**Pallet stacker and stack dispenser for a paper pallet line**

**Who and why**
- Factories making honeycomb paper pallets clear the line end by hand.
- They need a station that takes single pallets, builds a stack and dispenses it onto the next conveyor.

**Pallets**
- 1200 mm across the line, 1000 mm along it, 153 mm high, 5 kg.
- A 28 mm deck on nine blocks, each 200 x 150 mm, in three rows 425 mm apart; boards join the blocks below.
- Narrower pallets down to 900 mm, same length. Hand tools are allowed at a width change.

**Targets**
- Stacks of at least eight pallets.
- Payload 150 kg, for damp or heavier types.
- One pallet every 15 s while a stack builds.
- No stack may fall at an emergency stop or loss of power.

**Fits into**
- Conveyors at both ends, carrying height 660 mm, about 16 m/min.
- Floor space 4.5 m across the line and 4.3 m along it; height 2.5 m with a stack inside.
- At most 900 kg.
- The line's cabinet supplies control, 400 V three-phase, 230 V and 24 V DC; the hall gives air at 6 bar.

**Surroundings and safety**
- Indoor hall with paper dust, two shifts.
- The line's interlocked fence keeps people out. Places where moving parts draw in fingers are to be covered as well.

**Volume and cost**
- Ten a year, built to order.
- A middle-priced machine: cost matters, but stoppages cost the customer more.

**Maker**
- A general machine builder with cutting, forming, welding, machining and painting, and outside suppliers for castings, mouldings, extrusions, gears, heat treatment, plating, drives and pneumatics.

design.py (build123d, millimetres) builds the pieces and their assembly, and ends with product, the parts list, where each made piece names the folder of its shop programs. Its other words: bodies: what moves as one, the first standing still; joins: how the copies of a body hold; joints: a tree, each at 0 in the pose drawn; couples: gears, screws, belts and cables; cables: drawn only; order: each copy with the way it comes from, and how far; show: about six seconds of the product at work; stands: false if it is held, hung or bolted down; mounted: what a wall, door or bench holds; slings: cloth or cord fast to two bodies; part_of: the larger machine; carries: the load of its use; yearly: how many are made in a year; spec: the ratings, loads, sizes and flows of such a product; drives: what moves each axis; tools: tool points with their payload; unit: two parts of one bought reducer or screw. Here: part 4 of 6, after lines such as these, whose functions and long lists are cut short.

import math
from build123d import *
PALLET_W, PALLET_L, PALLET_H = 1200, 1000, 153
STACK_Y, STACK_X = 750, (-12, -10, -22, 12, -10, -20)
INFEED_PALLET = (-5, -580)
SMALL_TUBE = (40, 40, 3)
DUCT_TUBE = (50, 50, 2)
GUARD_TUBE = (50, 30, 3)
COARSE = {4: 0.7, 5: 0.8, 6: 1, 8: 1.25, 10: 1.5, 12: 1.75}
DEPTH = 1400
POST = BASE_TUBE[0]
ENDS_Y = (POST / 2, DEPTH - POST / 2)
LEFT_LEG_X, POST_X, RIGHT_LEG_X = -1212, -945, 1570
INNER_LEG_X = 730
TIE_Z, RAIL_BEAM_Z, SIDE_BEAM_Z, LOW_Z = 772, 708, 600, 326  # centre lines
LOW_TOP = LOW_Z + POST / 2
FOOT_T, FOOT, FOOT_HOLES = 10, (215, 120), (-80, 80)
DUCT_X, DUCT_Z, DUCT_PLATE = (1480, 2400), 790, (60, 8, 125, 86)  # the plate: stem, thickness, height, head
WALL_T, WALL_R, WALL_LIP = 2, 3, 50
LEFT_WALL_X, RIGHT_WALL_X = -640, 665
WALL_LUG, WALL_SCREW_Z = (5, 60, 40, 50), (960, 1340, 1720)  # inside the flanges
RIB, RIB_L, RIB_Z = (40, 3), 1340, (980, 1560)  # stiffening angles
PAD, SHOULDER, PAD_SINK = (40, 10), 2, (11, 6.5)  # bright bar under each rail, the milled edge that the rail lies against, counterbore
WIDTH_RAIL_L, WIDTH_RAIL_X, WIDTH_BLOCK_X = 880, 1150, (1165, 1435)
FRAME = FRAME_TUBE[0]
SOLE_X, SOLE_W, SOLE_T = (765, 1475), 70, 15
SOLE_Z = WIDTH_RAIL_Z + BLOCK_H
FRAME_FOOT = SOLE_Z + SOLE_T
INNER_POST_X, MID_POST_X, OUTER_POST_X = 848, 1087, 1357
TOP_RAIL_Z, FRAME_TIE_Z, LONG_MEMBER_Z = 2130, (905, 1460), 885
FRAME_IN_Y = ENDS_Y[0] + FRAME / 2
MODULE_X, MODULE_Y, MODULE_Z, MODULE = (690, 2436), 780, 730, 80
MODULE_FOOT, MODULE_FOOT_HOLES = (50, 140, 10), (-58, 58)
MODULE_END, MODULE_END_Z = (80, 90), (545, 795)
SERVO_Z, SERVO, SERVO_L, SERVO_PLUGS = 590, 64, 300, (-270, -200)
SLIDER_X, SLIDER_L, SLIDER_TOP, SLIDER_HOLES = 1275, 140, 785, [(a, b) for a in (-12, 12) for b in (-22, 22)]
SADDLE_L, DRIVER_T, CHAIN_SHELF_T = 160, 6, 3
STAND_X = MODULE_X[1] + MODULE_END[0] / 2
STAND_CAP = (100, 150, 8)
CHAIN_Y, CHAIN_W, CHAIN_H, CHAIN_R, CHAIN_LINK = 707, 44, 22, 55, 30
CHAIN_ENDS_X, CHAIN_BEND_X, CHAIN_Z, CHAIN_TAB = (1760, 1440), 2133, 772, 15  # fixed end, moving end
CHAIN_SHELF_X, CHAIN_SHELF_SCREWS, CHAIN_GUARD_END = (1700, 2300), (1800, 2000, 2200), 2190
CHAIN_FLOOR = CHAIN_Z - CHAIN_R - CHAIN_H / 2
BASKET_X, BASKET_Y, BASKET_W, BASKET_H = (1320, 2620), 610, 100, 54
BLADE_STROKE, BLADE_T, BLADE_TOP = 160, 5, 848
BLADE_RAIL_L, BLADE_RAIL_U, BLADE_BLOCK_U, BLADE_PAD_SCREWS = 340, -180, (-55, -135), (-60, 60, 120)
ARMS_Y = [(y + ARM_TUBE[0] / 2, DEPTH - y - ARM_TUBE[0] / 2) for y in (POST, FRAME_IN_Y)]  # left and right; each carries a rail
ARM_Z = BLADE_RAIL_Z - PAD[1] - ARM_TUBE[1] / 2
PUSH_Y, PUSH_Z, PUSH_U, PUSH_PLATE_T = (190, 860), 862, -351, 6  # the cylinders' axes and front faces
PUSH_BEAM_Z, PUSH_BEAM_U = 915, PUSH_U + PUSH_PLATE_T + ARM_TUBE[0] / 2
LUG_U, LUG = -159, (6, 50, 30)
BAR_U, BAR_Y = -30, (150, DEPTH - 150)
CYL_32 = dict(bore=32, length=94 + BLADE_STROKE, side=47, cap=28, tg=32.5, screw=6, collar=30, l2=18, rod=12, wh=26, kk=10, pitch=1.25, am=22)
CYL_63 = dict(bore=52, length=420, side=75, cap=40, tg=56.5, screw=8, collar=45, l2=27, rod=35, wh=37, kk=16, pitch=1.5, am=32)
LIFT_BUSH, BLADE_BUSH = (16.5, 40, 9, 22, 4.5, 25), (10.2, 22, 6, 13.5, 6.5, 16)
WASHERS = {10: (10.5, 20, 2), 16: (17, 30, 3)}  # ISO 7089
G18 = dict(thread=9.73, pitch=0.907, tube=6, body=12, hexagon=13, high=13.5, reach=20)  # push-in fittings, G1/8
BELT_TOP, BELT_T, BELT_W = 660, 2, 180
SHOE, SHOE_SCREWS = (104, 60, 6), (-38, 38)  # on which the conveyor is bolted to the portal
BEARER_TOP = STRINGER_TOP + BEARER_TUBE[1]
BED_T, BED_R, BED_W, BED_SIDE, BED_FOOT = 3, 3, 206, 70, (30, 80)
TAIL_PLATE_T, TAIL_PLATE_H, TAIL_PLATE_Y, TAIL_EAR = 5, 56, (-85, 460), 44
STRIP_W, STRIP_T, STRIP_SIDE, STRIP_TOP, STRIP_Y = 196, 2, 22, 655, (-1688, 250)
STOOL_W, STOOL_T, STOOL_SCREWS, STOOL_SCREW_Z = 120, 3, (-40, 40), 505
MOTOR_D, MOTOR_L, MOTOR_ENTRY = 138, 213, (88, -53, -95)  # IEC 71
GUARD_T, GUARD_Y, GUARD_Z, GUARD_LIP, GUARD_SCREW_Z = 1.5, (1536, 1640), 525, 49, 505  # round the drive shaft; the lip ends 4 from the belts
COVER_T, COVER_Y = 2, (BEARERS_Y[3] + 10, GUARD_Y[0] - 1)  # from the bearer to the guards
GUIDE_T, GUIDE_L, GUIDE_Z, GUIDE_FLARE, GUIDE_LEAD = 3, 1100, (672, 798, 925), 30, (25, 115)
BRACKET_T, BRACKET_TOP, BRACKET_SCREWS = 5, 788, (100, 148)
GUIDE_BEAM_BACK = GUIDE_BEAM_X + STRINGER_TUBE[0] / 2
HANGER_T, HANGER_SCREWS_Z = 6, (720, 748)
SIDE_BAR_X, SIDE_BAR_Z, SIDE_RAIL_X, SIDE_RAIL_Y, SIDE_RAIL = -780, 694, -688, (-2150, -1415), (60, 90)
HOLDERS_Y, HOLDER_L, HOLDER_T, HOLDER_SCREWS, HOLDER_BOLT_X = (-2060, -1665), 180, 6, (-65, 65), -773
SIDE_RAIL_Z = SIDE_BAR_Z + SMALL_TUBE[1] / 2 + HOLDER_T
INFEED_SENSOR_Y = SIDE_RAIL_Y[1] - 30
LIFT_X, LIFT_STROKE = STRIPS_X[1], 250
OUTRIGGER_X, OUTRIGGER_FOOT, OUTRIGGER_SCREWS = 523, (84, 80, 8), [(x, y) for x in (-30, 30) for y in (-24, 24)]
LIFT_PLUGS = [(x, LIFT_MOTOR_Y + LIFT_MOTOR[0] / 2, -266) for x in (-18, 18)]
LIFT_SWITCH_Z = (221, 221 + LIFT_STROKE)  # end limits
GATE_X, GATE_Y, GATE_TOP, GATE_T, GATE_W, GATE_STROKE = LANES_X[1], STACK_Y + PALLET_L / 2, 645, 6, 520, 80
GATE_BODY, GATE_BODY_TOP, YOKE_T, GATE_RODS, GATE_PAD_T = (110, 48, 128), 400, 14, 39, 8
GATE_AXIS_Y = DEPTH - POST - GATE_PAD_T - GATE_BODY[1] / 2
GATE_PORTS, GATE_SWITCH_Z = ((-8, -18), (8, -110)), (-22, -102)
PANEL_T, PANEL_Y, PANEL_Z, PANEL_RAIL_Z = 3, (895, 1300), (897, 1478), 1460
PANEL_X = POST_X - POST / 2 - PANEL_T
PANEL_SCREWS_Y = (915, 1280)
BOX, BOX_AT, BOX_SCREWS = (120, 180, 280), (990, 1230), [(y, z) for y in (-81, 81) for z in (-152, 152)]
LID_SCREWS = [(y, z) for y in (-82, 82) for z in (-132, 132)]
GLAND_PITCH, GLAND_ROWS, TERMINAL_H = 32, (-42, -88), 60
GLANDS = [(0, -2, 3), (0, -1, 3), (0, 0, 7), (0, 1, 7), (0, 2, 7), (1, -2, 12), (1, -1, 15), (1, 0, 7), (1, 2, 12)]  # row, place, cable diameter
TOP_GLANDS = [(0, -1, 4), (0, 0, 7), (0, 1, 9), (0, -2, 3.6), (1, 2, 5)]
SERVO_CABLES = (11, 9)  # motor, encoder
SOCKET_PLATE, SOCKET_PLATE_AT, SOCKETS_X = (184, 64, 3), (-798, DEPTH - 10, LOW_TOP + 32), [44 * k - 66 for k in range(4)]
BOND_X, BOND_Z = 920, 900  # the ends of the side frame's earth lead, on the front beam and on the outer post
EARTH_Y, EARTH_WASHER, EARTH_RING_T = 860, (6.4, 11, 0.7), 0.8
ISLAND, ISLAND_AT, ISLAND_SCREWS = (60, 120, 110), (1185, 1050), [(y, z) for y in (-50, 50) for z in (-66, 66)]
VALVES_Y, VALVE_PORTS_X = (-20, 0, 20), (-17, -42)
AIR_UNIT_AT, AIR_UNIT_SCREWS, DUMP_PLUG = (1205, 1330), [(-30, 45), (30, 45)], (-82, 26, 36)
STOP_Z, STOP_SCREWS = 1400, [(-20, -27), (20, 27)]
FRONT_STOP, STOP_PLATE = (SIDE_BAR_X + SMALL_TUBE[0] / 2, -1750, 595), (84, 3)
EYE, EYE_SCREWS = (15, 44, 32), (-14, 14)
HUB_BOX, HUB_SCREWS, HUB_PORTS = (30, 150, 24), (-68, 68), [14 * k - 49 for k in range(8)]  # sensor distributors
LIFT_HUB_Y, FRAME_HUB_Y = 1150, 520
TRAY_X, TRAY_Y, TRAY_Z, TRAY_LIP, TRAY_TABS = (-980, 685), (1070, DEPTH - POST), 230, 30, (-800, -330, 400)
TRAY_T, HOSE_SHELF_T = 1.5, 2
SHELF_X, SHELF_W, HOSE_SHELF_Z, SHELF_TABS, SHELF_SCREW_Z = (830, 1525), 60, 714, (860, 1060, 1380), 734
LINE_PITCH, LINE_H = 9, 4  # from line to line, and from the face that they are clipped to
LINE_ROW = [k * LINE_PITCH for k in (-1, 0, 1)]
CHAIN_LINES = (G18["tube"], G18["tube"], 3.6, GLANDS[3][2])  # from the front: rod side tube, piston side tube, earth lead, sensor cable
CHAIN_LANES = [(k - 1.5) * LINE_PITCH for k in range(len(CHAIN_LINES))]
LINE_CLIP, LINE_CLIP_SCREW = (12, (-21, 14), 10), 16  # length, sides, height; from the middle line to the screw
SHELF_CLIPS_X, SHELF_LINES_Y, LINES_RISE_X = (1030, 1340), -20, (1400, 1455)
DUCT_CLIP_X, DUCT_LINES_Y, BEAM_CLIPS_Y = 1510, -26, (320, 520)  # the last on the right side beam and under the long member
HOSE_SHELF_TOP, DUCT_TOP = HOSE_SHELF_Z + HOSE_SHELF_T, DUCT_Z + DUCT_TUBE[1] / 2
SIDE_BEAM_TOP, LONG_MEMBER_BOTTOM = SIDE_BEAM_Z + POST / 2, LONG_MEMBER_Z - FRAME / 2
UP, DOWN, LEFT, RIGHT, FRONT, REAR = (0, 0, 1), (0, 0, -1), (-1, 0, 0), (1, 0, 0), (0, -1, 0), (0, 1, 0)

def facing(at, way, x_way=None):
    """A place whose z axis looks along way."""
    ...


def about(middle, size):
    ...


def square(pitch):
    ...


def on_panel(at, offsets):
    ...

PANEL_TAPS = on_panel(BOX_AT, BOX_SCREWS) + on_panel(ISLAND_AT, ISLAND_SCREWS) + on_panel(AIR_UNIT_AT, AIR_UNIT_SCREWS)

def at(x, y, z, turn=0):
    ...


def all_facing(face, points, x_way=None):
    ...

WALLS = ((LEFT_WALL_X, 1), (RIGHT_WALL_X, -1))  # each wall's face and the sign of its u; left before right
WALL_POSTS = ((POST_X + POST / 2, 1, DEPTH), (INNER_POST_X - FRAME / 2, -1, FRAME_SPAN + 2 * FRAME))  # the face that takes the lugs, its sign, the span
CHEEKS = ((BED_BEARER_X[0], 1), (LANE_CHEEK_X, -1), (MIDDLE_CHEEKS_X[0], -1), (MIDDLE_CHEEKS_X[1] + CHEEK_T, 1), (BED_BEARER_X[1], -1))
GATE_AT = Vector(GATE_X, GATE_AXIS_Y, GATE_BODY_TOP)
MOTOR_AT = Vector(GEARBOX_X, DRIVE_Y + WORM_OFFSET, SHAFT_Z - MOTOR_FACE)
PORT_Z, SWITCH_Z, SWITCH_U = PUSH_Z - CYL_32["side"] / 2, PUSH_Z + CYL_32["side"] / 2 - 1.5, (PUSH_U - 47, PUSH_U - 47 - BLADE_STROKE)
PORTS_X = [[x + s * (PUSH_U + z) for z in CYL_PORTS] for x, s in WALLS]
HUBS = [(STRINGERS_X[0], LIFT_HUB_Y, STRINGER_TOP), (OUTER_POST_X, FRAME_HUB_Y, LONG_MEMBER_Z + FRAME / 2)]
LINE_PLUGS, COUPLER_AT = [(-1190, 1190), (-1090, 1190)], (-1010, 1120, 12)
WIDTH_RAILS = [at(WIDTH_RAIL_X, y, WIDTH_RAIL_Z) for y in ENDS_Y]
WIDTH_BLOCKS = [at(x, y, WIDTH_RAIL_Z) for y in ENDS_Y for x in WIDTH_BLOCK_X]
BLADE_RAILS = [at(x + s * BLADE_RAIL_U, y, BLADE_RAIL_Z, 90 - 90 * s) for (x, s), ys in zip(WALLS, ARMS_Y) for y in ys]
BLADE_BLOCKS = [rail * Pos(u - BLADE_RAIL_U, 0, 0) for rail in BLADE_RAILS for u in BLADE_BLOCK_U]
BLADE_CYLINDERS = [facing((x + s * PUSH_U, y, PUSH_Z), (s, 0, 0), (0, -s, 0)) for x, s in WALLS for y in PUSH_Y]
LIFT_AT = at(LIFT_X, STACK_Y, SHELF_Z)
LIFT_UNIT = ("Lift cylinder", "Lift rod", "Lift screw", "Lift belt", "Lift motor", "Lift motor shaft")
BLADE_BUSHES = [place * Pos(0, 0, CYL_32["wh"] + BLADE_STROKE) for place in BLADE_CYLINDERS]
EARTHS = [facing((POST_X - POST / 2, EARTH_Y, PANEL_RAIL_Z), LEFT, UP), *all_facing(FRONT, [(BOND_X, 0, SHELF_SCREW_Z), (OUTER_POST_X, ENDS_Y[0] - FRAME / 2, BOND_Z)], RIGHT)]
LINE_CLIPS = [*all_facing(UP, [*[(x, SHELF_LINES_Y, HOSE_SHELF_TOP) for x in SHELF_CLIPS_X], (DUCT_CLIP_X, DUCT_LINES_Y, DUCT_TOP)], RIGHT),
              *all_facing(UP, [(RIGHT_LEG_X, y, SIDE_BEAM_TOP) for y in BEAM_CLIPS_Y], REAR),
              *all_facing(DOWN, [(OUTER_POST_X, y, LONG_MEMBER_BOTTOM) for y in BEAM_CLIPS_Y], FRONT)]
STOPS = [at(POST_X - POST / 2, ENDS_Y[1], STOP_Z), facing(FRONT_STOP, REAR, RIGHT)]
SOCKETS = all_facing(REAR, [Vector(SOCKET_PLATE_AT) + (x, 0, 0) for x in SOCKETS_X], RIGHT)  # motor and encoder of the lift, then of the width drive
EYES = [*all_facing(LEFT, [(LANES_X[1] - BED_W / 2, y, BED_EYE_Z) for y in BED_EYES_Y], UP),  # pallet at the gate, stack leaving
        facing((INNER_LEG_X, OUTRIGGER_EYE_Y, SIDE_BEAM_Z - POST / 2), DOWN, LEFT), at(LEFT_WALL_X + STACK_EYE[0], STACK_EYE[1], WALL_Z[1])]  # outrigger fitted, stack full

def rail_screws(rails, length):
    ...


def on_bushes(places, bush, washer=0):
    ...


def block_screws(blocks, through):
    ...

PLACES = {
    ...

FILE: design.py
    "Hanger screw": all_facing(RIGHT, [(GUIDE_BEAM_BACK + HANGER_T, y, z) for y in ARMS_Y[1] for z in HANGER_SCREWS_Z]),
    "Side rail": [at(SIDE_RAIL_X, SIDE_RAIL_Y[0], SIDE_RAIL_Z)],
    "Side rail cap": [at(SIDE_RAIL_X, SIDE_RAIL_Y[1], SIDE_RAIL_Z)],
    "Slot nut": all_facing(DOWN, [(SIDE_RAIL_X, y + dy, SIDE_RAIL_Z) for y in HOLDERS_Y for dy in HOLDER_SCREWS], RIGHT) + [at(SIDE_RAIL_X, INFEED_SENSOR_Y, SIDE_RAIL_Z + SIDE_RAIL[1])],
    "Side rail screw": all_facing(DOWN, [(SIDE_RAIL_X, y + dy, SIDE_RAIL_Z - HOLDER_T) for y in HOLDERS_Y for dy in HOLDER_SCREWS]),
    "Infeed sensor": [at(SIDE_RAIL_X, INFEED_SENSOR_Y, SIDE_RAIL_Z + SIDE_RAIL[1])],
    "Infeed sensor screw": [at(SIDE_RAIL_X, INFEED_SENSOR_Y, SIDE_RAIL_Z + SIDE_RAIL[1] + 7)],
    # side frame and width drive
    "Width rail": WIDTH_RAILS,
    "Width rail screw": rail_screws(WIDTH_RAILS, WIDTH_RAIL_L),
    "Width block": WIDTH_BLOCKS,
    "Width block screw": block_screws(WIDTH_BLOCKS, SOLE_T),
    "Sole plate": [Location((SOLE_X[0], y, SOLE_Z + SOLE_T / 2), (flip, 0, 0)) for y, flip in zip(ENDS_Y, (0, 180))],
    "Outer post": [at(OUTER_POST_X, y, FRAME_FOOT) for y in ENDS_Y],
    "Middle post": [at(MID_POST_X, y, FRAME_FOOT) for y in ENDS_Y],
    "Inner post": [at(INNER_POST_X, y, FRAME_TIE_Z[0] - FRAME / 2) for y in ENDS_Y],
    "Top rail": [at(INNER_POST_X - FRAME / 2, y, TOP_RAIL_Z) for y in ENDS_Y],
    "Frame tie": [at(INNER_POST_X + FRAME / 2, y, z) for z in FRAME_TIE_Z for y in ENDS_Y],
    "Top member": [at(INNER_POST_X, FRAME_IN_Y, TOP_RAIL_Z)],
    "Long member": [at(OUTER_POST_X, FRAME_IN_Y, LONG_MEMBER_Z)],
    "Cylinder beam": [at(RIGHT_WALL_X - PUSH_BEAM_U, FRAME_IN_Y, PUSH_BEAM_Z)],
    "Right arm": [at(GUIDE_BEAM_BACK + HANGER_T, y, ARM_Z) for y in ARMS_Y[1]],
    "Driver bracket": [at(SLIDER_X, MODULE_Y, SLIDER_TOP)],
    "Driver gusset": [at(SLIDER_X, MODULE_Y, SLIDER_TOP + DRIVER_T)],
    "Driver screw": [at(SLIDER_X + a, MODULE_Y + b, SLIDER_TOP + DRIVER_T) for a, b in SLIDER_HOLES],
    "Chain guard": [at(OUTER_POST_X + FRAME / 2, CHAIN_Y, LONG_MEMBER_Z - (FRAME - GUARD_TUBE[1]) / 2)],
    "Chain shelf": [at(0, MODULE_Y - MODULE / 2, CHAIN_FLOOR)],
    "Chain shelf screw": all_facing(FRONT, [(x, MODULE_Y - MODULE / 2 - CHAIN_SHELF_T, MODULE_Z) for x in CHAIN_SHELF_SCREWS]),
    "Energy chain": [at(CHAIN_BEND_X, CHAIN_Y, CHAIN_Z)],
    "Chain screw": [facing((x - CHAIN_TAB, y, z), face) for x, z, face in zip(CHAIN_ENDS_X, (CHAIN_FLOOR + 3, LONG_MEMBER_Z - FRAME / 2 - 3), (UP, DOWN)) for y in about(CHAIN_Y, 26)],
    "Stand foot": [at(STAND_X, MODULE_Y, 0)],
    "Stand": [at(STAND_X, MODULE_Y, FOOT_T)],
    "Stand cap": [at(STAND_X, MODULE_Y, MODULE_END_Z[0] - STAND_CAP[2])],
    "Basket arm": [at(STAND_X, BASKET_Y - BASKET_W / 2, LOW_TOP - SMALL_TUBE[1] / 2)],
    "Wire basket": [at(0, BASKET_Y, LOW_TOP)],
    "Basket screw": [at(x, BASKET_Y, LOW_TOP + 4) for x in (RIGHT_LEG_X, STAND_X)],
    "Module profile": [at(0, MODULE_Y, MODULE_Z)],
    "Module end": [at(MODULE_X[1], MODULE_Y, 0)],
    "Lead screw": [at(0, MODULE_Y, MODULE_Z)],
    "Module slider": [at(SLIDER_X, MODULE_Y, MODULE_Z)],
    "Module belt": [at(STAND_X, MODULE_Y, (MODULE_Z + SERVO_Z) / 2)],
    "Servo motor": [at(MODULE_X[1], MODULE_Y, SERVO_Z)],
    "Servo shaft": [at(MODULE_X[1], MODULE_Y, SERVO_Z)],
    "Module foot screw": [at(x, MODULE_Y + y, MODULE_Z - MODULE / 2) for x in (INNER_LEG_X, RIGHT_LEG_X) for y in MODULE_FOOT_HOLES],
    "Module end screw": [at(STAND_X, MODULE_Y + y, MODULE_END_Z[0] + MODULE_FOOT[2]) for y in MODULE_FOOT_HOLES],
    # blades and walls
    "Blade rail": BLADE_RAILS,
    "Blade rail screw": rail_screws(BLADE_RAILS, BLADE_RAIL_L),
    "Blade block": BLADE_BLOCKS,
    "Blade block screw": block_screws(BLADE_BLOCKS, BLADE_T),
    "Left blade": [at(LEFT_WALL_X, 0, BLADE_TOP - BLADE_T)],
    "Right blade": [at(RIGHT_WALL_X, 0, BLADE_TOP - BLADE_T)],
    "Finger bar": [at(x + s * BAR_U, BAR_Y[0], BLADE_TOP + SMALL_TUBE[1] / 2) for x, s in WALLS],
    "Rod lug": [at(x + s * (LUG_U + LUG[0] / 2) - LUG[0] / 2, y, BLADE_TOP) for x, s in WALLS for y in PUSH_Y],
    "Blade cylinder": BLADE_CYLINDERS,
    "Blade rod": [place * Pos(0, 0, BLADE_STROKE) for place in BLADE_CYLINDERS],
    "Blade cylinder screw": [place * Pos(a, b, PUSH_PLATE_T) for place in BLADE_CYLINDERS for a, b in square(CYL_32["tg"])],
    "Blade rod bush": BLADE_BUSHES,
    "Blade rod washer": on_bushes(BLADE_BUSHES, BLADE_BUSH),
    "Blade rod nut": on_bushes(BLADE_BUSHES, BLADE_BUSH, WASHERS[10][2]),
    "Blade tee": all_facing(DOWN, [(x, y, PORT_Z) for xs, y in zip(PORTS_X, PUSH_Y[::-1]) for x in xs], REAR),
    "Blade elbow": [facing((x, y, PORT_Z), DOWN, way) for xs, y, way in zip(PORTS_X, PUSH_Y, (REAR, FRONT)) for x in xs],

    "Blade switch": [at(x + s * u, PUSH_Y[1], SWITCH_Z) for x, s in WALLS for u in SWITCH_U],
    "Left wall": [at(LEFT_WALL_X, DEPTH / 2, 0)],
    "Right wall": [at(RIGHT_WALL_X, DEPTH / 2, 0, 180)],
    "Wall rib": [at(x - s * WALL_T, DEPTH / 2, z, 90 + 90 * s) for x, s in WALLS for z in RIB_Z],
    "Wall lug": [Location((x, y, z), (flip, 90 - 90 * s, 0)) for x, s, span in WALL_POSTS for y, flip in zip(about(DEPTH / 2, span), (0, 180)) for z in WALL_SCREW_Z],
    "Wall screw": [facing((x + s * WALL_LUG[0], y, z), (s, 0, 0)) for x, s, _ in WALL_POSTS for y in ENDS_Y for z in WALL_SCREW_Z],
    # controls
    "Control panel": [at(PANEL_X, 0, 0)],
    "Panel screw": all_facing(LEFT, [(PANEL_X, y, z) for y in PANEL_SCREWS_Y for z in (PUSH_BEAM_Z, PANEL_RAIL_Z)]),
    "Terminal box": [at(PANEL_X, *BOX_AT)],
    "Terminal box lid": [at(PANEL_X, *BOX_AT)],
    "Lid screw": all_facing(LEFT, [(PANEL_X - BOX[0], y, z) for y, z in on_panel(BOX_AT, LID_SCREWS)]),
    "Valve island": [at(PANEL_X, *ISLAND_AT)],
    "Air unit": [at(PANEL_X, *AIR_UNIT_AT)],
    "Ear screw": all_facing(LEFT, [(PANEL_X - 3, y, z) for y, z in PANEL_TAPS]),
    "Earth washer": EARTHS,
    "Earth terminal": [place * Pos(0, 0, EARTH_WASHER[2]) for place in EARTHS],
    "Earth screw": [place * Pos(0, 0, EARTH_WASHER[2] + EARTH_RING_T) for place in EARTHS],
    "Stop station": STOPS,
    "Stop button": [place * facing((-53, 0, 0), LEFT) for place in STOPS],
    "Stop station screw": [place * facing((-4, y, z), LEFT) for place in STOPS for y, z in STOP_SCREWS],
    "Stop plate": [at(*FRONT_STOP)],
    "Photo eye": EYES,
    "Photo eye screw": [place * Pos(0, y, EYE[0]) for place in EYES for y in EYE_SCREWS],
    "Sensor hub": [at(*hub, 180) for hub in HUBS],
    "Sensor hub screw": [at(x, y + dy, z + HUB_BOX[2]) for x, y, z in HUBS for dy in HUB_SCREWS],
    "Cable tray": [at(0, 0, 0)],
    "Tray screw": all_facing(FRONT, [(x, TRAY_Y[1] - TRAY_T, LOW_Z) for x in TRAY_TABS]),
    "Hose shelf": [at(0, 0, 0)],
    "Hose shelf screw": all_facing(FRONT, [(x, -HOSE_SHELF_T, SHELF_SCREW_Z) for x in SHELF_TABS]),
    "Line plug": [at(*LINE_PLUGS[0], 0)],
    "Signal plug": [at(*LINE_PLUGS[1], 0)],
    "Socket plate": [facing(SOCKET_PLATE_AT, FRONT, RIGHT)],
    "Motor socket": SOCKETS[::2],
    "Encoder socket": SOCKETS[1::2],
    "Socket nut": [place * facing((0, 0, -SOCKET_PLATE[2]), DOWN) for place in SOCKETS],
    "Air coupler": [facing(COUPLER_AT, FRONT)],
    "Line clip": LINE_CLIPS,
    "Line clip screw": [place * Pos(0, -LINE_CLIP_SCREW, LINE_CLIP[2]) for place in LINE_CLIPS],
    "Pallet": [at(*INFEED_PALLET, BELT_TOP)] + [at(x, STACK_Y, BLADE_TOP + k * PALLET_H) for k, x in enumerate(STACK_X)],
}


def copies(name, piece):
    return [place * piece for place in PLACES[name]]


def each(*names):
    """The names of all copies of these pieces."""
    return [f"{name}-{k + 1}" for name in names for k in range(len(PLACES[name]))]


def share(k, of, *names):
    """The copies that belong to side, lane or rail k of so many."""
    return [copy for name in names for n in [len(PLACES[name]) // of] for copy in each(name)[k * n:(k + 1) * n]]


# Screws into tube walls and sheet go into blind rivet nuts: thread, thickness under the head, and the copies that share the nuts in turn.
BEARERS = each("Guide bearer", "Bed bearer", "Drive bearer")
RIVETED = {
    "Bed screw": (6, BED_T, 6 * BEARERS),
    "Stool screw": (6, STOOL_T, 2 * BEARERS[:3]),
    "Guide screw": (6, BRACKET_T, 2 * BEARERS[:2]),
    "Guide hook screw": (6, GUIDE_T, each("Guide beam")),
    "Holder bolt": (6, HOLDER_T, each("Side bar")),
    "Width pad screw": (6, PAD[1] - PAD_SINK[1], each("Rail beam")),
    "Blade pad screw": (6, PAD[1] - PAD_SINK[1], each("Left arm", "Right arm")),
    "Guard screw": (6, GUARD_T, BEARERS[3:]),
    "Cover screw": (6, COVER_T, BEARERS[3:]),
    "Tail plate bolt": (6, TAIL_PLATE_T, each("Infeed bed")),
    "Edge strip screw": (6, STRIP_T, ["Infeed bed-3", "Stack bed-3"]),
    "Basket screw": (6, 4, each("Stretcher", "Basket arm")),
    "Module foot screw": (6, MODULE_FOOT[2], each("Saddle")),
    "Wall screw": (6, WALL_LUG[0], each("Post", "Inner post")),
    "Panel screw": (6, PANEL_T, 2 * each("Panel rail")),
    "Earth screw": (6, EARTH_WASHER[2] + EARTH_RING_T, ["Panel rail-2", "Rail beam-1", "Outer post-1"]),
    "Tray screw": (6, TRAY_T, ["Cross member-2"]),
    "Hose shelf screw": (6, HOSE_SHELF_T, ["Rail beam-1"]),
    "Chain screw": (5, 3, each("Chain shelf", "Chain guard")),
    "Ear screw": (5, 3, each("Control panel")),
    "Stop station screw": (4, 4, ["Post-2", "Stop plate-1"]),
    "Photo eye screw": (4, EYE[0], ["Stack bed-2", "Stack bed-2", "Side beam-2", "Left wall-1"]),
    "Sensor hub screw": (4, HUB_BOX[2], ["Stringer-1", "Long member-1"]),
    "Shoe screw": (8, SHOE[2], 2 * each("Cross member")),
    "Duct bolt": (8, DUCT_PLATE[1], ["Rail beam-1"]),
    "Hanger screw": (8, HANGER_T, each("Guide beam")),
    "Outrigger screw": (8, OUTRIGGER_FOOT[2], each("Yoke beam")),
    "Line clip screw": (4, LINE_CLIP[2], 2 * ["Hose shelf-1"] + ["Duct-1"] + 2 * ["Side beam-3"] + 2 * ["Long member-1"]),
}
NUT_HOSTS = {}
for screw, (size, grip, hosts) in RIVETED.items():
    for count, seat in enumerate(PLACES[screw]):
        PLACES.setdefault(f"M{size} rivet nut", []).append(seat * Pos(0, 0, -grip))
        NUT_HOSTS[each(f"M{size} rivet nut")[-1]] = hosts[count * len(hosts) // len(PLACES[screw])]


def nuts_in(*hosts):
    return [nut for nut, host in NUT_HOSTS.items() if host in hosts]


# ---------------------------------------------------------------- tubes and cables

def lead(d, finish, *legs):
    """A cable through corner points, each leg (body, point, ...), with bends of 3.5 diameters."""
    points = [(body, Vector(p)) for body, *ps in legs for p in ps]
    ways = [(b - a).normalized() for (_, a), (_, b) in zip(points, points[1:])]
    through = [(*points[0], ways[0])]
    for (body, p), before, after in zip(points[1:], ways, ways[1:]):
        back = 3.5 * d * math.tan(math.radians(before.get_angle(after)) / 2)
        through += [(body, p - before * back, before), (body, p + after * back, after)] if back > 0.1 else [(body, p, after)]
    through.append((*points[-1], ways[-1]))
    return {"d": d, "finish": finish, "through": [[body, list(p), list(way)] for body, p, way in through]}


AIR, POWER, SIGNAL, EARTH = "#2f6fd6 plastic", "#d2502a plastic", "grey plastic", "#9ab52c plastic"
TRAY_LAYERS = (TRAY_Z + 22, TRAY_Z + 9)
HOSE_Z = PORT_Z - G18["high"]
IN_G18 = G18["reach"] - 12  # where a tube ends in its fitting
UNDER_BEDS = BEARER_TOP - 6  # where the sensor leads cross to their hub


def valve(k, port):
    return (PANEL_X + VALVE_PORTS_X[port], ISLAND_AT[0] + VALVES_Y[k], ISLAND_AT[1] - ISLAND[2] / 2 + 6)


def valve_to(k, port, x):
    """From a valve down into the tray, and along it to x."""
    x0, y, _ = valve(k, port)
    return [valve(k, port), (x0, y, TRAY_LAYERS[port]), (x, y, TRAY_LAYERS[port])]


def terminal(gland, z):
    """From the terminals straight out through a gland, to height z."""
    x, y = PANEL_X + GLAND_ROWS[gland[0]], BOX_AT[0] + gland[1] * GLAND_PITCH
    return [(x, y, BOX_AT[1] + math.copysign(TERMINAL_H / 2, z - BOX_AT[1])), (x, y, z)]


def terminal_to(gland, x):
    """From the terminals down into the tray, and along it to x."""
    layer, lane, _ = gland
    out = terminal(gland, 720)
    y = TRAY_Y[0] + 15 + 13 * lane
    return [*out, (out[0][0], y, 420), (out[0][0], y, TRAY_LAYERS[layer]), (x, y, TRAY_LAYERS[layer])]


def socket_to(k, x):
    """From a servo socket down into the tray, and along it to x."""
    return onward([(SOCKETS[k] * Pos(0, 0, -28)).position], dict(y=TRAY_Y[1] - 65 + 15 * k), dict(z=TRAY_LAYERS[1]), dict(x=x))


def onward(points, *moves):
    """Goes on from the last point; each move names the coordinates that change."""
    points = [tuple(p) for p in points]
    for move in moves:
        points.append(tuple(move.get(axis, v) for axis, v in zip("xyz", points[-1])))
    return points


def into_hub(k, port):
    x, y, z = HUBS[k]
    return [dict(y=y + HUB_PORTS[port]), dict(x=x), dict(z=z + HUB_BOX[2] + 12)]


def through_chain(lane, fixed, *moves):
    """The two legs of a line: on from the points fixed, along its lane of the energy chain, and by moves on the side frame."""
    low, high = about(CHAIN_Z, 2 * CHAIN_R)
    fixed = onward(fixed, dict(x=CHAIN_ENDS_X[0], y=CHAIN_Y + CHAIN_LANES[lane], z=low), dict(x=CHAIN_BEND_X + 23),
                   dict(x=CHAIN_BEND_X + CHAIN_R, z=CHAIN_Z - 23), dict(z=CHAIN_Z + 23), dict(x=CHAIN_BEND_X + 23, z=high))
    return ("base", *fixed), ("side frame", *onward(fixed[-1:], dict(x=CHAIN_ENDS_X[1]), *moves)[1:])


def shelf_to_frame(lane, fixed, *moves):
    """Along the hose shelf, over the duct beyond the side frame's reach, back along the side beam, through the chain, and forward under the long member."""
    side, (first, last) = LINE_ROW[lane], BEAM_CLIPS_Y
    fixed = onward(fixed, dict(x=LINES_RISE_X[0]), dict(x=LINES_RISE_X[1], y=DUCT_LINES_Y + side, z=770), dict(z=DUCT_TOP + LINE_H), dict(x=RIGHT_LEG_X - side),
                   dict(y=POST), dict(y=first - 50, z=SIDE_BEAM_TOP + LINE_H), dict(y=last + 50), dict(y=last + 120, z=CHAIN_Z - CHAIN_R), dict(y=CHAIN_Y + CHAIN_LANES[lane]))
    return through_chain(lane, fixed, dict(x=OUTER_POST_X - side), dict(y=last + 120), dict(y=last + 50, z=LONG_MEMBER_BOTTOM - LINE_H), dict(y=first - 50), *moves)


def air_tubes():
    front, rear = PUSH_Y
    tubes = [lead(6, AIR, ("base", *onward([valve(0, 0)], dict(z=HOSE_Z), dict(y=rear + IN_G18)))),
             lead(6, AIR, ("base", *onward([valve(0, 1)], dict(z=HOSE_Z), dict(x=PORTS_X[0][1]), dict(y=rear + IN_G18))))]
    tubes += [lead(6, AIR, (body, (x, front + IN_G18, HOSE_Z), (x, rear - IN_G18, HOSE_Z))) for body, xs in zip(("base", "side frame"), PORTS_X) for x in xs]
    for port, x in enumerate(PORTS_X[1]):  # to the right blade, through the energy chain
        fixed = onward(valve_to(1, port, 800 + LINE_PITCH * port), dict(z=SIDE_BEAM_Z), dict(y=SHELF_LINES_Y + LINE_ROW[port]), dict(z=HOSE_SHELF_TOP + LINE_H))
        tubes.append(lead(CHAIN_LINES[port], AIR, *shelf_to_frame(port, fixed, dict(y=front + 20, z=HOSE_Z), dict(y=front - 45 + LINE_ROW[port]), dict(x=x), dict(y=front - IN_G18))))
    for port, (x, z) in enumerate(GATE_PORTS):
        level = dict(y=GATE_AXIS_Y - GATE_BODY[1] / 2 - G18["high"], z=GATE_BODY_TOP + z)
        tubes.append(lead(6, AIR, ("base", *onward(valve_to(2, port, GATE_X + x - 70), level, dict(x=GATE_X + x - IN_G18)))))
    y, z = AIR_UNIT_AT
    return tubes + [lead(10, AIR, ("base", *onward([(PANEL_X - 30, y - 36, z)], dict(y=y - 95), dict(z=1180), dict(y=ISLAND_AT[0] + 30), dict(z=ISLAND_AT[1] + ISLAND[2] / 2 + 4)))),
                    lead(10, AIR, ("base", *onward([(PANEL_X - 30, y + 36, z)], dict(y=y + 92), dict(x=PANEL_X - 130), dict(y=1235, z=900), dict(z=260), dict(x=COUPLER_AT[0], z=100), dict(z=COUPLER_AT[2]), dict(y=COUPLER_AT[1] - 12))))]


def electric_cables():
    cables = []
    for k, (x, y) in enumerate(LINE_PLUGS):  # the belt motor's supply, and 24 V with signals, from the line's cabinet
        gland = GLANDS[5 + k]
        cables.append(lead(gland[2], POWER, ("base", *onward(terminal(gland, gland[2] / 2 + 1), dict(x=-1080 - 50 * k, y=850), dict(x=-1100 - 40 * k, y=690 + 40 * k), dict(x=-1240 + 10 * k, y=630 + 50 * k), dict(x=-1340 + 45 * k, y=750 + 10 * k), dict(x=x, y=y - 90, z=22), dict(y=y + 20)))))
    entry = MOTOR_AT + MOTOR_ENTRY
    cables.append(lead(12, POWER, ("base", *onward(terminal_to(GLANDS[8], entry.X), dict(z=entry.Z), dict(y=entry.Y + 16)))))
    for k, (d, plug) in enumerate(zip(SERVO_CABLES, LIFT_PLUGS)):
        x, y, z = (LIFT_AT * Pos(plug)).position
        cables.append(lead(d, POWER, ("base", *onward(socket_to(k, x), dict(y=1190, z=z), dict(y=y + 8)))))
    laid, socket_z = LOW_TOP + 14, SERVO_Z - SERVO / 2 - 8
    servo = [dict(x=MODULE_X[1] + x, y=MODULE_Y, z=490) for x in SERVO_PLUGS]
    cables += [lead(SERVO_CABLES[0], POWER, ("base", *onward(socket_to(2, 1160), dict(y=BASKET_Y), dict(x=1280, z=laid), dict(x=1900), dict(x=2050, z=455), servo[0], dict(z=socket_z)))),
               lead(SERVO_CABLES[1], POWER, ("base", *onward(socket_to(3, 1180), dict(y=BASKET_Y - 33), dict(x=1280, z=laid), dict(x=2600), dict(y=BASKET_Y + 33), dict(x=2500), dict(x=2370, z=460), servo[1], dict(z=socket_z))))]
    x, y, z = HUBS[0]
    cables.append(lead(7, SIGNAL, ("base", *onward(terminal_to(GLANDS[2], x - 130), dict(y=y, z=z + HUB_BOX[2] / 2), dict(x=x - 20)))))
    x, y, z = HUBS[1]
    fixed = onward(terminal_to(GLANDS[3], 835), dict(y=CHAIN_Y + CHAIN_LANES[3]), dict(z=CHAIN_Z - CHAIN_R))
    cables.append(lead(CHAIN_LINES[3], SIGNAL, *through_chain(3, fixed, dict(x=x - 70), dict(y=y), dict(z=z + HUB_BOX[2] / 2), dict(x=x - 20))))
    cables.append(lead(7, SIGNAL, ("base", *onward(terminal_to(GLANDS[4], 776), dict(z=SIDE_BEAM_Z), dict(y=-46), dict(z=HOSE_SHELF_Z + 7), dict(x=1380),  # interlock to the next station
                                                   dict(x=1460, z=DUCT_Z), dict(x=1560, y=-DUCT_PLATE[1] - DUCT_TUBE[0] / 2), dict(x=DUCT_X[1] + 1)))))
    x, y, z = (STOPS[1] * Pos(-20, 0, 30)).position
    cables.append(lead(7, SIGNAL, ("base", *onward(terminal_to(GLANDS[7], -667), dict(z=548), dict(y=-1540), dict(x=x, y=-1620, z=z), dict(y=y)))))
    for k, u in enumerate(SWITCH_U):
        cables += [lead(3, SIGNAL, ("base", *onward(terminal(GLANDS[k], 980 - 20 * k), dict(y=PANEL_Y[0]), dict(x=LEFT_WALL_X + u, y=PUSH_Y[1]), dict(z=SWITCH_Z + 1.5)))),
                   lead(3, SIGNAL, ("side frame", *onward([(RIGHT_WALL_X - u, PUSH_Y[1], SWITCH_Z + 1.5)], dict(z=985), *into_hub(1, 6 + k))))]
    for k, z in enumerate(LIFT_SWITCH_Z):
        cables.append(lead(3, SIGNAL, ("base", *onward([(LIFT_X + CYL_63["side"] / 2, STACK_Y, z)], dict(x=LIFT_X + 70 + 8 * k), dict(y=1000), dict(z=UNDER_BEDS), *into_hub(0, 1 + k)))))
    for k, z in enumerate(GATE_SWITCH_Z):
        cables.append(lead(3, SIGNAL, ("base", *onward([GATE_AT + (GATE_BODY[0] / 2 + 1.5, 0, z)], dict(x=-30 - 8 * k), dict(y=LIFT_HUB_Y + HUB_PORTS[3 + k]), dict(z=UNDER_BEDS), *into_hub(0, 3 + k)[1:]))))
    over_box = BOX_AT[1] + BOX[2] / 2 + 70
    rings = [(place * Pos(15, 0, 2)).position for place in PLACES["Earth terminal"]]
    eyes = [[(place * Pos(-EYE[2] / 2 - 10, 0, EYE[0] / 2)).position] for place in EYES]
    dump = Vector(PANEL_X, *AIR_UNIT_AT) + DUMP_PLUG
    fixed = onward([rings[1]], dict(x=BOND_X + 35), dict(x=BOND_X + 85, y=SHELF_LINES_Y + LINE_ROW[2], z=HOSE_SHELF_TOP + LINE_H))  # the side frame's earth lead runs beside the air tubes
    bond = shelf_to_frame(2, fixed, dict(y=FRAME_IN_Y + 40), dict(x=OUTER_POST_X + FRAME), dict(y=rings[2].Y, z=BOND_Z), dict(x=rings[2].X))
    return cables + [
        lead(3.6, EARTH, ("base", *onward(terminal(TOP_GLANDS[3], over_box + 90), dict(x=rings[0].X, y=rings[0].Y), dict(z=rings[0].Z)))),
        lead(CHAIN_LINES[2], EARTH, *bond),
        lead(4, SIGNAL, ("base", *onward([(SIDE_RAIL_X, INFEED_SENSOR_Y + 25, SIDE_RAIL_Z + SIDE_RAIL[1] + 7)], dict(y=-1370), dict(z=560), dict(x=-656), dict(y=1030), dict(y=1070, z=UNDER_BEDS), *into_hub(0, 0)))),
        lead(4, SIGNAL, ("base", *onward(eyes[0], dict(z=UNDER_BEDS + 20), *into_hub(0, 5)))),
        lead(4, SIGNAL, ("base", *onward(eyes[1], dict(z=UNDER_BEDS + 24), dict(y=1300), dict(x=-560), *into_hub(0, 7)))),
        lead(4, SIGNAL, ("base", *onward(eyes[2], dict(x=INNER_LEG_X + 55), dict(y=1230, z=UNDER_BEDS), dict(x=-540), *into_hub(0, 6)))),
        lead(4, SIGNAL, ("base", *onward(eyes[3], dict(x=-730), dict(y=1305), dict(x=-995), dict(z=1560), dict(y=BOX_AT[0] - GLAND_PITCH, x=PANEL_X + GLAND_ROWS[0])), terminal(TOP_GLANDS[0], over_box)[0])),
        lead(7, SIGNAL, ("base", *onward(terminal(TOP_GLANDS[1], over_box + 80), dict(x=POST_X - POST / 2 - 20, y=ENDS_Y[1]), dict(z=STOP_Z + 30)))),
        lead(9, SIGNAL, ("base", *onward(terminal(TOP_GLANDS[2], over_box), dict(x=PANEL_X - 60, y=1095), dict(z=1165), dict(x=PANEL_X - 30, y=ISLAND_AT[0] - 30), dict(z=ISLAND_AT[1] + ISLAND[2] / 2 + 4)))),
        lead(5, SIGNAL, ("base", *onward(terminal(TOP_GLANDS[4], over_box), dict(x=dump.X, y=dump.Y), dict(z=dump.Z - 12)))),
    ]


# ---------------------------------------------------------------- welding and assembly

def put(names, way, travel=200):
    return {"put": [names] if isinstance(names, str) else names, "from": list(way), "travel": travel}


def brought(names, *path):
    return {"put": [names] if isinstance(names, str) else names, "path": [list(move) for move in path]}


def group(name, *steps):
    return {"group": name, "steps": list(steps)}


def axially(names, travel=60):
    """Steps that put each of these copies in along its own axis."""
    ways = {}
    for copy in names:
        name, _, number = copy.rpartition("-")
        ways.setdefault(tuple(round(v) for v in Plane(PLACES[name][int(number) - 1]).z_dir), []).append(copy)
    return [put(some, way, travel) for way, some in ways.items()]


def set_nuts(*hosts):
    return [step for host in hosts for step in axially(nuts_in(host))]


def welded(sequence):
    """The weldment is coated before its rivet nuts are set."""
    return [put(copy, way) for copy, way, *_ in sequence] + set_nuts(*[row[0] for row in sequence])


# MIG welds, in the order of the jig: the copy, the side that it comes from, and what it is welded to.
PORTAL_WELDS = [
    *[(copy, UP) for copy in each("Foot", "Long foot")],
    *[row for k, end in ((1, FRONT), (2, REAR)) for row in (
        (f"Left leg-{k}", UP, f"Foot-{k}"),
        (f"Post-{k}", UP, f"Foot-{k + 2}"),
        (f"Inner leg-{k}", UP, f"Foot-{k + 4}"),
        (f"Right leg-{k}", UP, f"Long foot-{k}"),
        (f"Left tie-{k}", end, f"Left leg-{k}", f"Post-{k}"),
        (f"Cross member-{k}", end, f"Post-{k}", f"Inner leg-{k}"),
        (f"Rail beam-{k}", UP, f"Inner leg-{k}", f"Right leg-{k}"))],
    ("Side beam-1", LEFT, *each("Left leg")),
    ("Side beam-2", LEFT, *each("Inner leg")),
    ("Side beam-3", RIGHT, *each("Right leg")),
    ("Stretcher-1", RIGHT, *each("Right leg")),
    ("Ledge-1", LEFT, "Left leg-1", "Side beam-1"),
    *[row for k, inward in ((1, REAR), (2, FRONT)) for row in (
        (f"Saddle-{k}", UP, f"Side beam-{k + 1}"),
        (f"Left arm-{k}", inward, f"Post-{k}", "Side beam-1"),
        (f"Panel rail-{k}", RIGHT, *each("Post")),
        (f"Cylinder plate-{k}", LEFT, "Panel rail-1"))],
    ("Gate pad-1", UP, "Cross member-2"),
    ("Socket plate-1", UP, "Cross member-2"),
]
CONVEYOR_WELDS = [
    *[row for k in (1, 2) for row in (
        (f"Small foot-{k}", UP),
        (f"Infeed leg-{k}", UP, f"Small foot-{k}"),
        (f"Stringer-{k}", UP, f"Infeed leg-{k}"),
        *[(shoe, DOWN, f"Stringer-{k}") for shoe in share(k - 1, 2, "Stringer shoe")])],
    *[(copy, UP, *each("Stringer")) for copy in BEARERS],
    *[(copy, REAR, "Drive bearer-1") for copy in each("Drive cheek", "Middle cheek")],
    ("Lift beam-1", UP, "Stringer-1"),
    ("Lift post-1", DOWN, "Lift beam-1"),
    ("Lift foot-1", DOWN, "Lift post-1"),
    ("Lift pad-1", FRONT, "Lift beam-1", "Lift post-1"),
    ("Riser-1", UP, "Guide bearer-1"),
    ("Side bar-1", UP, "Riser-1"),
    ("Stop plate-1", RIGHT, "Side bar-1"),
]
STAND_WELDS = [("Stand foot-1", UP), ("Stand-1", UP, "Stand foot-1"), ("Stand cap-1", UP, "Stand-1"), ("Basket arm-1", FRONT, "Stand-1")]
DUCT_WELDS = [("Duct plate-1", UP), ("Duct-1", FRONT, "Duct plate-1")]
FRAME_WELDS = [
    *[row for k, inward in ((1, REAR), (2, FRONT)) for row in (
        (f"Sole plate-{k}", UP),
        (f"Right arm-{k}", inward, f"Sole plate-{k}"),
        (f"Beam hanger-{k}", LEFT, f"Right arm-{k}"),
        (f"Outer post-{k}", UP, f"Sole plate-{k}"),
        (f"Middle post-{k}", UP, f"Sole plate-{k}"),
        (f"Frame tie-{k}", LEFT, f"Middle post-{k}"),
        (f"Frame tie-{k + 2}", LEFT, f"Middle post-{k}"),
        (f"Inner post-{k}", LEFT, f"Frame tie-{k}", f"Frame tie-{k + 2}"),
        (f"Top rail-{k}", UP, f"Inner post-{k}", f"Middle post-{k}", f"Outer post-{k}"))],
    ("Top member-1", UP, *each("Top rail")),
    ("Long member-1", RIGHT, *each("Outer post")),
    ("Cylinder beam-1", UP, "Frame tie-1", "Frame tie-2"),
    *[(copy, DOWN, "Cylinder beam-1") for copy in share(1, 2, "Cylinder plate")],
    ("Driver bracket-1", DOWN, "Long member-1"),
    ("Driver gusset-1", UP, "Driver bracket-1"),
    ("Chain guard-1", RIGHT, "Long member-1"),
]
SHELF_WELDS = [("Lift plate-1", UP), ("Cylinder shelf-1", REAR, "Lift plate-1"), *[(copy, REAR, "Lift plate-1", "Cylinder shelf-1") for copy in each("Shelf gusset")]]
YOKE_WELDS = [("Yoke beam-1", UP), ("Yoke pad-1", REAR, "Yoke beam-1"),
              *[row for k in (1, 2) for row in ((f"Lift leg-{k}", UP, "Yoke beam-1"), (f"Table spine-{k}", UP, f"Lift leg-{k}"), (f"Lift table-{k}", UP, f"Table spine-{k}"))]]
OUTRIGGER_WELDS = [("Outrigger foot-1", UP), ("Outrigger-1", UP, "Outrigger foot-1"), *[(copy, UP, "Outrigger-1") for copy in each("Prong")]]
BLADE_WELDS = [[(plate_, UP), *[(copy, UP, plate_) for copy in share(k, 2, "Finger bar", "Rod lug")]] for k, plate_ in enumerate(each("Left blade", "Right blade"))]  # TIG, stitched
WALL_WELDS = [[(sheet, UP), *[(copy, back, sheet) for copy in share(k, 2, "Wall rib", "Wall lug")]] for k, (sheet, back) in enumerate((("Left wall-1", LEFT), ("Right wall-1", RIGHT)))]  # stitched
STRIP_WELDS = [[(f"Grey strip-{k + 1}", UP), *[(stool, DOWN, f"Grey strip-{k + 1}") for stool in share(k, 2, "Strip stool")]] for k in (0, 1)]
GUIDE_WELDS = [[(sheet, UP), *[(copy, back, sheet) for copy in each(*names)]]
               for sheet, back, *names in (("Left guide-1", LEFT, "Left guide bracket"), ("Right guide-1", RIGHT, "Right guide bracket", "Guide end plate"))]  # TIG
WELDMENTS = (PORTAL_WELDS, CONVEYOR_WELDS, STAND_WELDS, DUCT_WELDS, FRAME_WELDS, SHELF_WELDS, YOKE_WELDS, OUTRIGGER_WELDS, *BLADE_WELDS, *WALL_WELDS, *STRIP_WELDS, *GUIDE_WELDS)
WELDS = [[copy, other, "weld"] for sequence in WELDMENTS for copy, _, *others in sequence for other in others]


def flange_unit(k):
    return [f"Flange unit-{k + 1}", f"Flange unit ring-{k + 1}"]


def lift_steps():
    return [
        group("lift unit", *welded(SHELF_WELDS), put(each("Lift rail"), FRONT), *axially(each("Lift rail screw")), put(each("Lift block"), DOWN, 300),
              put("Carriage plate-1", FRONT), *axially(each("Lift block screw")),
              put(each(*LIFT_UNIT), DOWN, 600), *axially(each("Lift cylinder screw", "Buffer", "Lift switch")), put("Lift rod bush-1", UP)),
        put("@lift unit", UP, 700),
        *axially(each("Lift plate screw")),
        group("yoke", *welded(YOKE_WELDS)),
        put("@yoke", UP, 600),
        brought(each("Yoke screw"), (0, -120, 0), (-200, 0, 0), (0, 0, 600)),
        put("Lift rod washer-1", UP),
        put("Lift rod nut-1", UP),
        group("outrigger", *welded(OUTRIGGER_WELDS), *axially(each("Prong cap"))),
        put("@outrigger", UP, 500),
        *axially(each("Outrigger screw")),
    ]


def lane_steps(k):
    eyes = [put(share(0, 2, "Photo eye"), LEFT), *axially(share(0, 2, "Photo eye screw"))]
    return [
        group(f"tail {k + 1}", put(f"Tail pulley-{k + 1}", UP), *axially(share(k, 3, "Tail hub")), put(f"Tail axle-{k + 1}", RIGHT, 300),
              *[put(share(n, 6, "Bearing inner ring", "Bearing outer ring"), way, 100) for n, way in ((2 * k, LEFT), (2 * k + 1, RIGHT))],
              *axially(share(k, 3, "Circlip")), put(f"Tail plate-{2 * k + 1}", LEFT), put(f"Tail plate-{2 * k + 2}", RIGHT),
              put(share(k, 3, "Tension nut"), UP), *axially(share(k, 3, "Tension bolt"), 100)),
        group(f"lane {k + 1}", put(f"Infeed bed-{k + 1}", UP), *set_nuts(f"Infeed bed-{k + 1}"), put(share(k, 3, "Idler", "Idler axle"), DOWN), put(f"Nip bar-{k + 1}", DOWN),
              put(f"@tail {k + 1}", FRONT, 500), put(f"Tail guard-{k + 1}", DOWN), *axially(share(k, 3, "Idler screw", "Nip bar screw", "Tail plate bolt", "Tail guard screw"))),
        brought(f"@lane {k + 1}", (0, 0, 40), (0, -2100, 0)),
        group(f"bed {k + 1}", put(f"Stack bed-{k + 1}", UP), *set_nuts(f"Stack bed-{k + 1}"), *(eyes if k == 1 else [])),
        brought(f"@bed {k + 1}", (0, 0, 140), (0, 1900, 0)),
        *axially(share(k, 3, "Bed screw")),
    ]


def blade_steps(k):
    s = WALLS[k][1]
    return [
        put(share(k, 2, "Blade pad"), (s, 0, 0), 400),
        *axially(share(k, 2, "Blade pad screw"), 40),
        put(share(k, 2, "Blade rail"), (s, 0, 0), 400),
        *axially(share(k, 2, "Blade rail screw"), 40),
        put(share(k, 2, "Blade block"), (s, 0, 0), 300),
        *[step for n in (2 * k, 2 * k + 1) for step in (
            group(f"pusher {n + 1}", put(share(n, 4, "Blade cylinder", "Blade rod"), UP), put(f"Blade rod bush-{n + 1}", (s, 0, 0)),
                  *axially(share(k, 2, "Blade tee" if n in (1, 2) else "Blade elbow"))),
            brought(f"@pusher {n + 1}", (-s * 25, 0, 0), (0, 0, -200)) if k else put(f"@pusher {n + 1}", LEFT, 450))],
        *axially(share(k, 2, "Blade cylinder screw"), 40),
        *axially(share(k, 2, "Blade switch")),
        group(f"blade {k + 1}", *welded(BLADE_WELDS[k])),
        put(f"@blade {k + 1}", (s, 0, 0), 300),
        *axially(share(k, 2, "Blade block screw", "Blade rod washer"), 40),
        *axially(share(k, 2, "Blade rod nut"), 40),
    ]


def wall_steps(k):
    s = WALLS[k][1]
    return [group(f"wall {k + 1}", *welded(WALL_WELDS[k])), put(f"@wall {k + 1}", (s, 0, 0), 450), brought(share(k, 2, "Wall screw"), (s * 30, 0, 0), (0, 0, 1400))]


# Set screws, rod nuts and the screws of pads, rails, blocks, cylinders and gearmotor get medium threadlocker.
# Each pair of milled pads is held level and parallel in a gauge, bedded on its welded tubes in epoxy levelling compound and then
# screwed tight; the sole plates are bedded on their blocks likewise. The film is not drawn
ORDER = [
    *welded(PORTAL_WELDS),
    *welded(STAND_WELDS),
    *axially(each("Post cap")),
    *axially(each("Motor socket", "Encoder socket")),
    *axially(each("Socket nut")),
    put("Photo eye-3", DOWN),
    *axially(share(2, 4, "Photo eye screw")),
    group("conveyor frame", *welded(CONVEYOR_WELDS), *axially(each("Stringer plug", "Side bar plug", "Bearer plug", "Lift beam plug")),
          put("Sensor hub-1", UP), *axially(share(0, 2, "Sensor hub screw"))),
    brought("@conveyor frame", (0, 0, 60), (0, 5, 0), (0, 0, 2200)),
    *axially(each("Shoe screw")),
    brought("Cable tray-1", (0, -20, 0), (0, 0, -70), (-2000, 0, 0)),
    put("Hose shelf-1", FRONT),
    *set_nuts("Hose shelf-1"),
    group("duct", *welded(DUCT_WELDS), *axially(each("Duct socket"))),
    put("@duct", FRONT),
    put("Wire basket-1", RIGHT, 1300),
    brought(each("Tray screw"), (0, -30, 0), (0, 0, 400)),
    brought(each("Basket screw"), (0, 0, 80), (0, -150, 0), (400, 0, 0)),
    *axially(each("Hose shelf screw", "Duct bolt")),
    *lift_steps(),
    # gate
    group("gate", put(each("Gate cylinder", "Gate yoke"), UP), put("Gate-1", UP), *axially(each("Gate screw", "Gate elbow", "Gate switch"))),
    put("@gate", UP, 300),
    brought(each("Gate cylinder screw"), (0, -90, 0), (0, 0, 500)),
    # conveyor
    *[step for k in range(3) for step in lane_steps(k)],
    put(each("Short lane tie", "Long lane tie"), UP),
    *[brought(each("Lane tie bolt")[k::2], (s * 30, 0, 0), (0, 0, -200)) for k, s in enumerate((-1, 1))],
    *[group(f"drive pulley {k + 1}", put(f"Drive pulley-{k + 1}", UP), *axially(share(k, 3, "Drive hub"))) for k in range(3)],
    group("right shaft", put("Right drive shaft-1", UP), put("Drive key-5", DOWN), put("@drive pulley 3", RIGHT, 500), put(flange_unit(3), LEFT), put(flange_unit(4), RIGHT), put(["Drive key-4", "Drive key-6"], DOWN)),
    group("drive shaft", put("Left drive shaft-1", UP), put("Drive key-1", DOWN), put("@drive pulley 1", RIGHT, 800), put(flange_unit(1), RIGHT, 800),
          put("Drive key-2", DOWN), put("@drive pulley 2", RIGHT, 800), put(flange_unit(0), LEFT), put(flange_unit(2), RIGHT),
          put("Drive key-3", DOWN), put("Shaft coupling-1", RIGHT), put("@right shaft", RIGHT), *axially(each("Hub set screw", "Coupling set screw"))),
    brought("@drive shaft", (0, 0, 60), (0, 300, 0)),
    *[brought(share(k, 4, "Drive unit bolt"), (-s * 55, 0, 0), (0, 0, 200)) for k, (_, s) in enumerate(CHEEKS)],
    *axially(each("Drive unit nut"), 24),  # the unit between the left half's pulleys is tightened last, where the shaft holds it
    *axially(each("Ring set screw")),
    group("gearmotor", put(each("Gearbox", "Worm wheel", "Belt motor", "Motor cowl", "Motor rotor"), UP), put("Torque arm-1", LEFT), *axially(each("Torque arm screw"))),
    put("@gearmotor", RIGHT),
    put("Torque sleeve-1", UP),
    *axially(each("Torque bolt")),
    {"put": each("Belt"), "in_place": "threaded"},  # drawn open through the beds and round the pulleys, then closed with the pin of the lace
    put(each("Left guard", "Middle guard", "Right guard"), REAR, 300),
    *axially(each("Guard screw"), 300),
    put(each("Left cover", "Eye cover", "Coupling cover", "Right cover"), UP, 300),
    *axially(each("Cover screw")),
    *[step for k in (0, 1) for step in (group(f"strip {k + 1}", *welded(STRIP_WELDS[k])), put(f"@strip {k + 1}", UP))],
    put("Edge strip-1", UP, 300),
    *axially(each("Stool screw", "Edge strip screw")),
    group("left guide", *welded(GUIDE_WELDS[0])),
    put("@left guide", UP),
    brought(each("Guide screw"), (0, 0, 30), (0, 60, 0), (-200, 0, 0)),
    put(each("Rail holder"), UP),
    *axially(each("Holder bolt")),
    group("side rail", put("Side rail-1", UP), put(each("Slot nut"), FRONT, 800), put("Side rail cap-1", REAR), put("Infeed sensor-1", UP), *axially(each("Infeed sensor screw"))),
    put("@side rail", UP),
    *axially(each("Side rail screw")),
    # left blade and wall
    *blade_steps(0),
    *wall_steps(0),
    # side frame, built up on the bench, and its drive
    put(each("Width pad"), UP),
    *axially(each("Width pad screw")),
    put(each("Width rail"), UP),
    *axially(each("Width rail screw")),
    put(each("Width block"), RIGHT, 600),
    put(each("Module profile", "Module end", "Lead screw", "Module slider", "Module belt", "Servo motor", "Servo shaft"), UP, 300),
    put("Chain shelf-1", UP),
    *set_nuts("Chain shelf-1"),
    *axially(each("Module foot screw", "Module end screw", "Chain shelf screw")),
    group("side frame", *welded(FRAME_WELDS), *blade_steps(1), *wall_steps(1), put("Sensor hub-2", UP), *axially(share(1, 2, "Sensor hub screw"))),
    put("@side frame", UP, 1500),
    *[brought(share(k, 2, "Width block screw"), (0, 0, 40), (0, s * 150, 0)) for k, s in enumerate((-1, 1))],
    *axially(each("Driver screw")),
    put("Energy chain-1", FRONT, 100),

    *[brought(share(k, 2, "Chain screw"), (0, 0, s * 20), (-40, 0, 0), (0, -200, 0)) for k, s in enumerate((1, -1))],
    # right guide
    group("guide beam", put("Guide beam-1", UP), *set_nuts("Guide beam-1"), *axially(each("Guide beam plug"))),
    put("@guide beam", LEFT, 300),
    group("right guide", *welded(GUIDE_WELDS[1])),
    put("@right guide", UP),
    *axially(each("Hanger screw", "Guide hook screw")),
    # controls
    put("Control panel-1", LEFT, 300),
    *set_nuts("Control panel-1"),
    *axially(each("Panel screw")),
    put(each("Terminal box", "Terminal box lid"), LEFT, 300),
    *[put(share(k, 2, "Stop station", "Stop button"), LEFT, 300) for k in (0, 1)],
    put(each("Valve island", "Air unit"), LEFT, 300),
    put("Photo eye-4", UP),
    *axially(each("Ear screw", "Lid screw", "Stop station screw") + share(3, 4, "Photo eye screw")),
    *[step for name in ("Earth washer", "Earth terminal", "Earth screw") for step in axially(each(name), 100)],
    *axially(each("Line clip")),  # over the lines, once these lie in the chain and its clamps are shut
    *axially(each("Line clip screw")),
    # on site
    put(each("Anchor", "Long anchor"), UP, 120),
    put(each("Anchor nut"), UP, 120),
    put(each("Line plug", "Signal plug", "Air coupler"), LEFT, 400),
    put("Pallet-1", UP, 400),
    *[put(copy, UP, 1400) for copy in each("Pallet")[1:]],
]


# ---------------------------------------------------------------- list of pieces

BLUE, GREY, DARK, BLACK, ZINC, ANODISED = "#1459a8 paint", "#85867f paint", "#4a4b4a paint", "black plastic", "zinc steel", "anodised aluminium"
LIFT_CYLINDER = "electric cylinder 63 x 250, ISO 15552 flange, with ball screw 20 x 5, belt drive 3:2 and servo motor 750 W with brake and absolute encoder"
BLADE_CYLINDER = "ISO 15552 air cylinder 32 x 160, magnetic piston, 483 N at 6 bar"
GATE_CYLINDER = "guided air cylinder 32 x 80, magnetic piston, 483 N at 6 bar"
TAIL_BEARING = {"bought": "ball bearing 6004-2RS C3, 20 x 42 x 12", "material": "bearing steel", "finish": "ground steel"}
FLANGE_UNIT = "flanged ball bearing unit UCFL205, shaft 25"
GEARMOTOR = "worm gearbox 050, 25:1, hollow shaft 25, with IEC 71 motor 0.25 kW, 1370 rpm, 400 V, with thermal protector"
LINEAR_MODULE = "linear actuator 80 with lead screw Tr 20 x 4, belt drive and servo motor 200 W geared 5:1"
IDLER = "conveyor roller 30 x 196 on ball bearings, axle tapped M6"
TERMINAL_BOX = "terminal box 280 x 180 x 120, IP65, with terminals, earth bar and glands"
STOP_STATION = "emergency stop station, 40 mm mushroom head, two NC contacts"


def made(folder, material="mild steel S235", finish=BLUE, **more):
    return {"folder": folder, "material": material, "finish": finish, **more}


def bought(name, material, finish, grams, threads=(), **more):
    return {"bought": name, "material": material, "finish": finish, "grams": grams, **({"threads": threads} if threads else {}), **more}


def tapped(d, points, face, depth, pitch=None):
    return [{"male": False, "d": d, "pitch": pitch or COARSE[d], "from": list(p), "to": list(Vector(p) - Vector(face) * depth)} for p in points]


def stud(d, pitch, start, end):
    return {"male": True, "d": d, "pitch": pitch, "from": [0, 0, start], "to": [0, 0, end]}
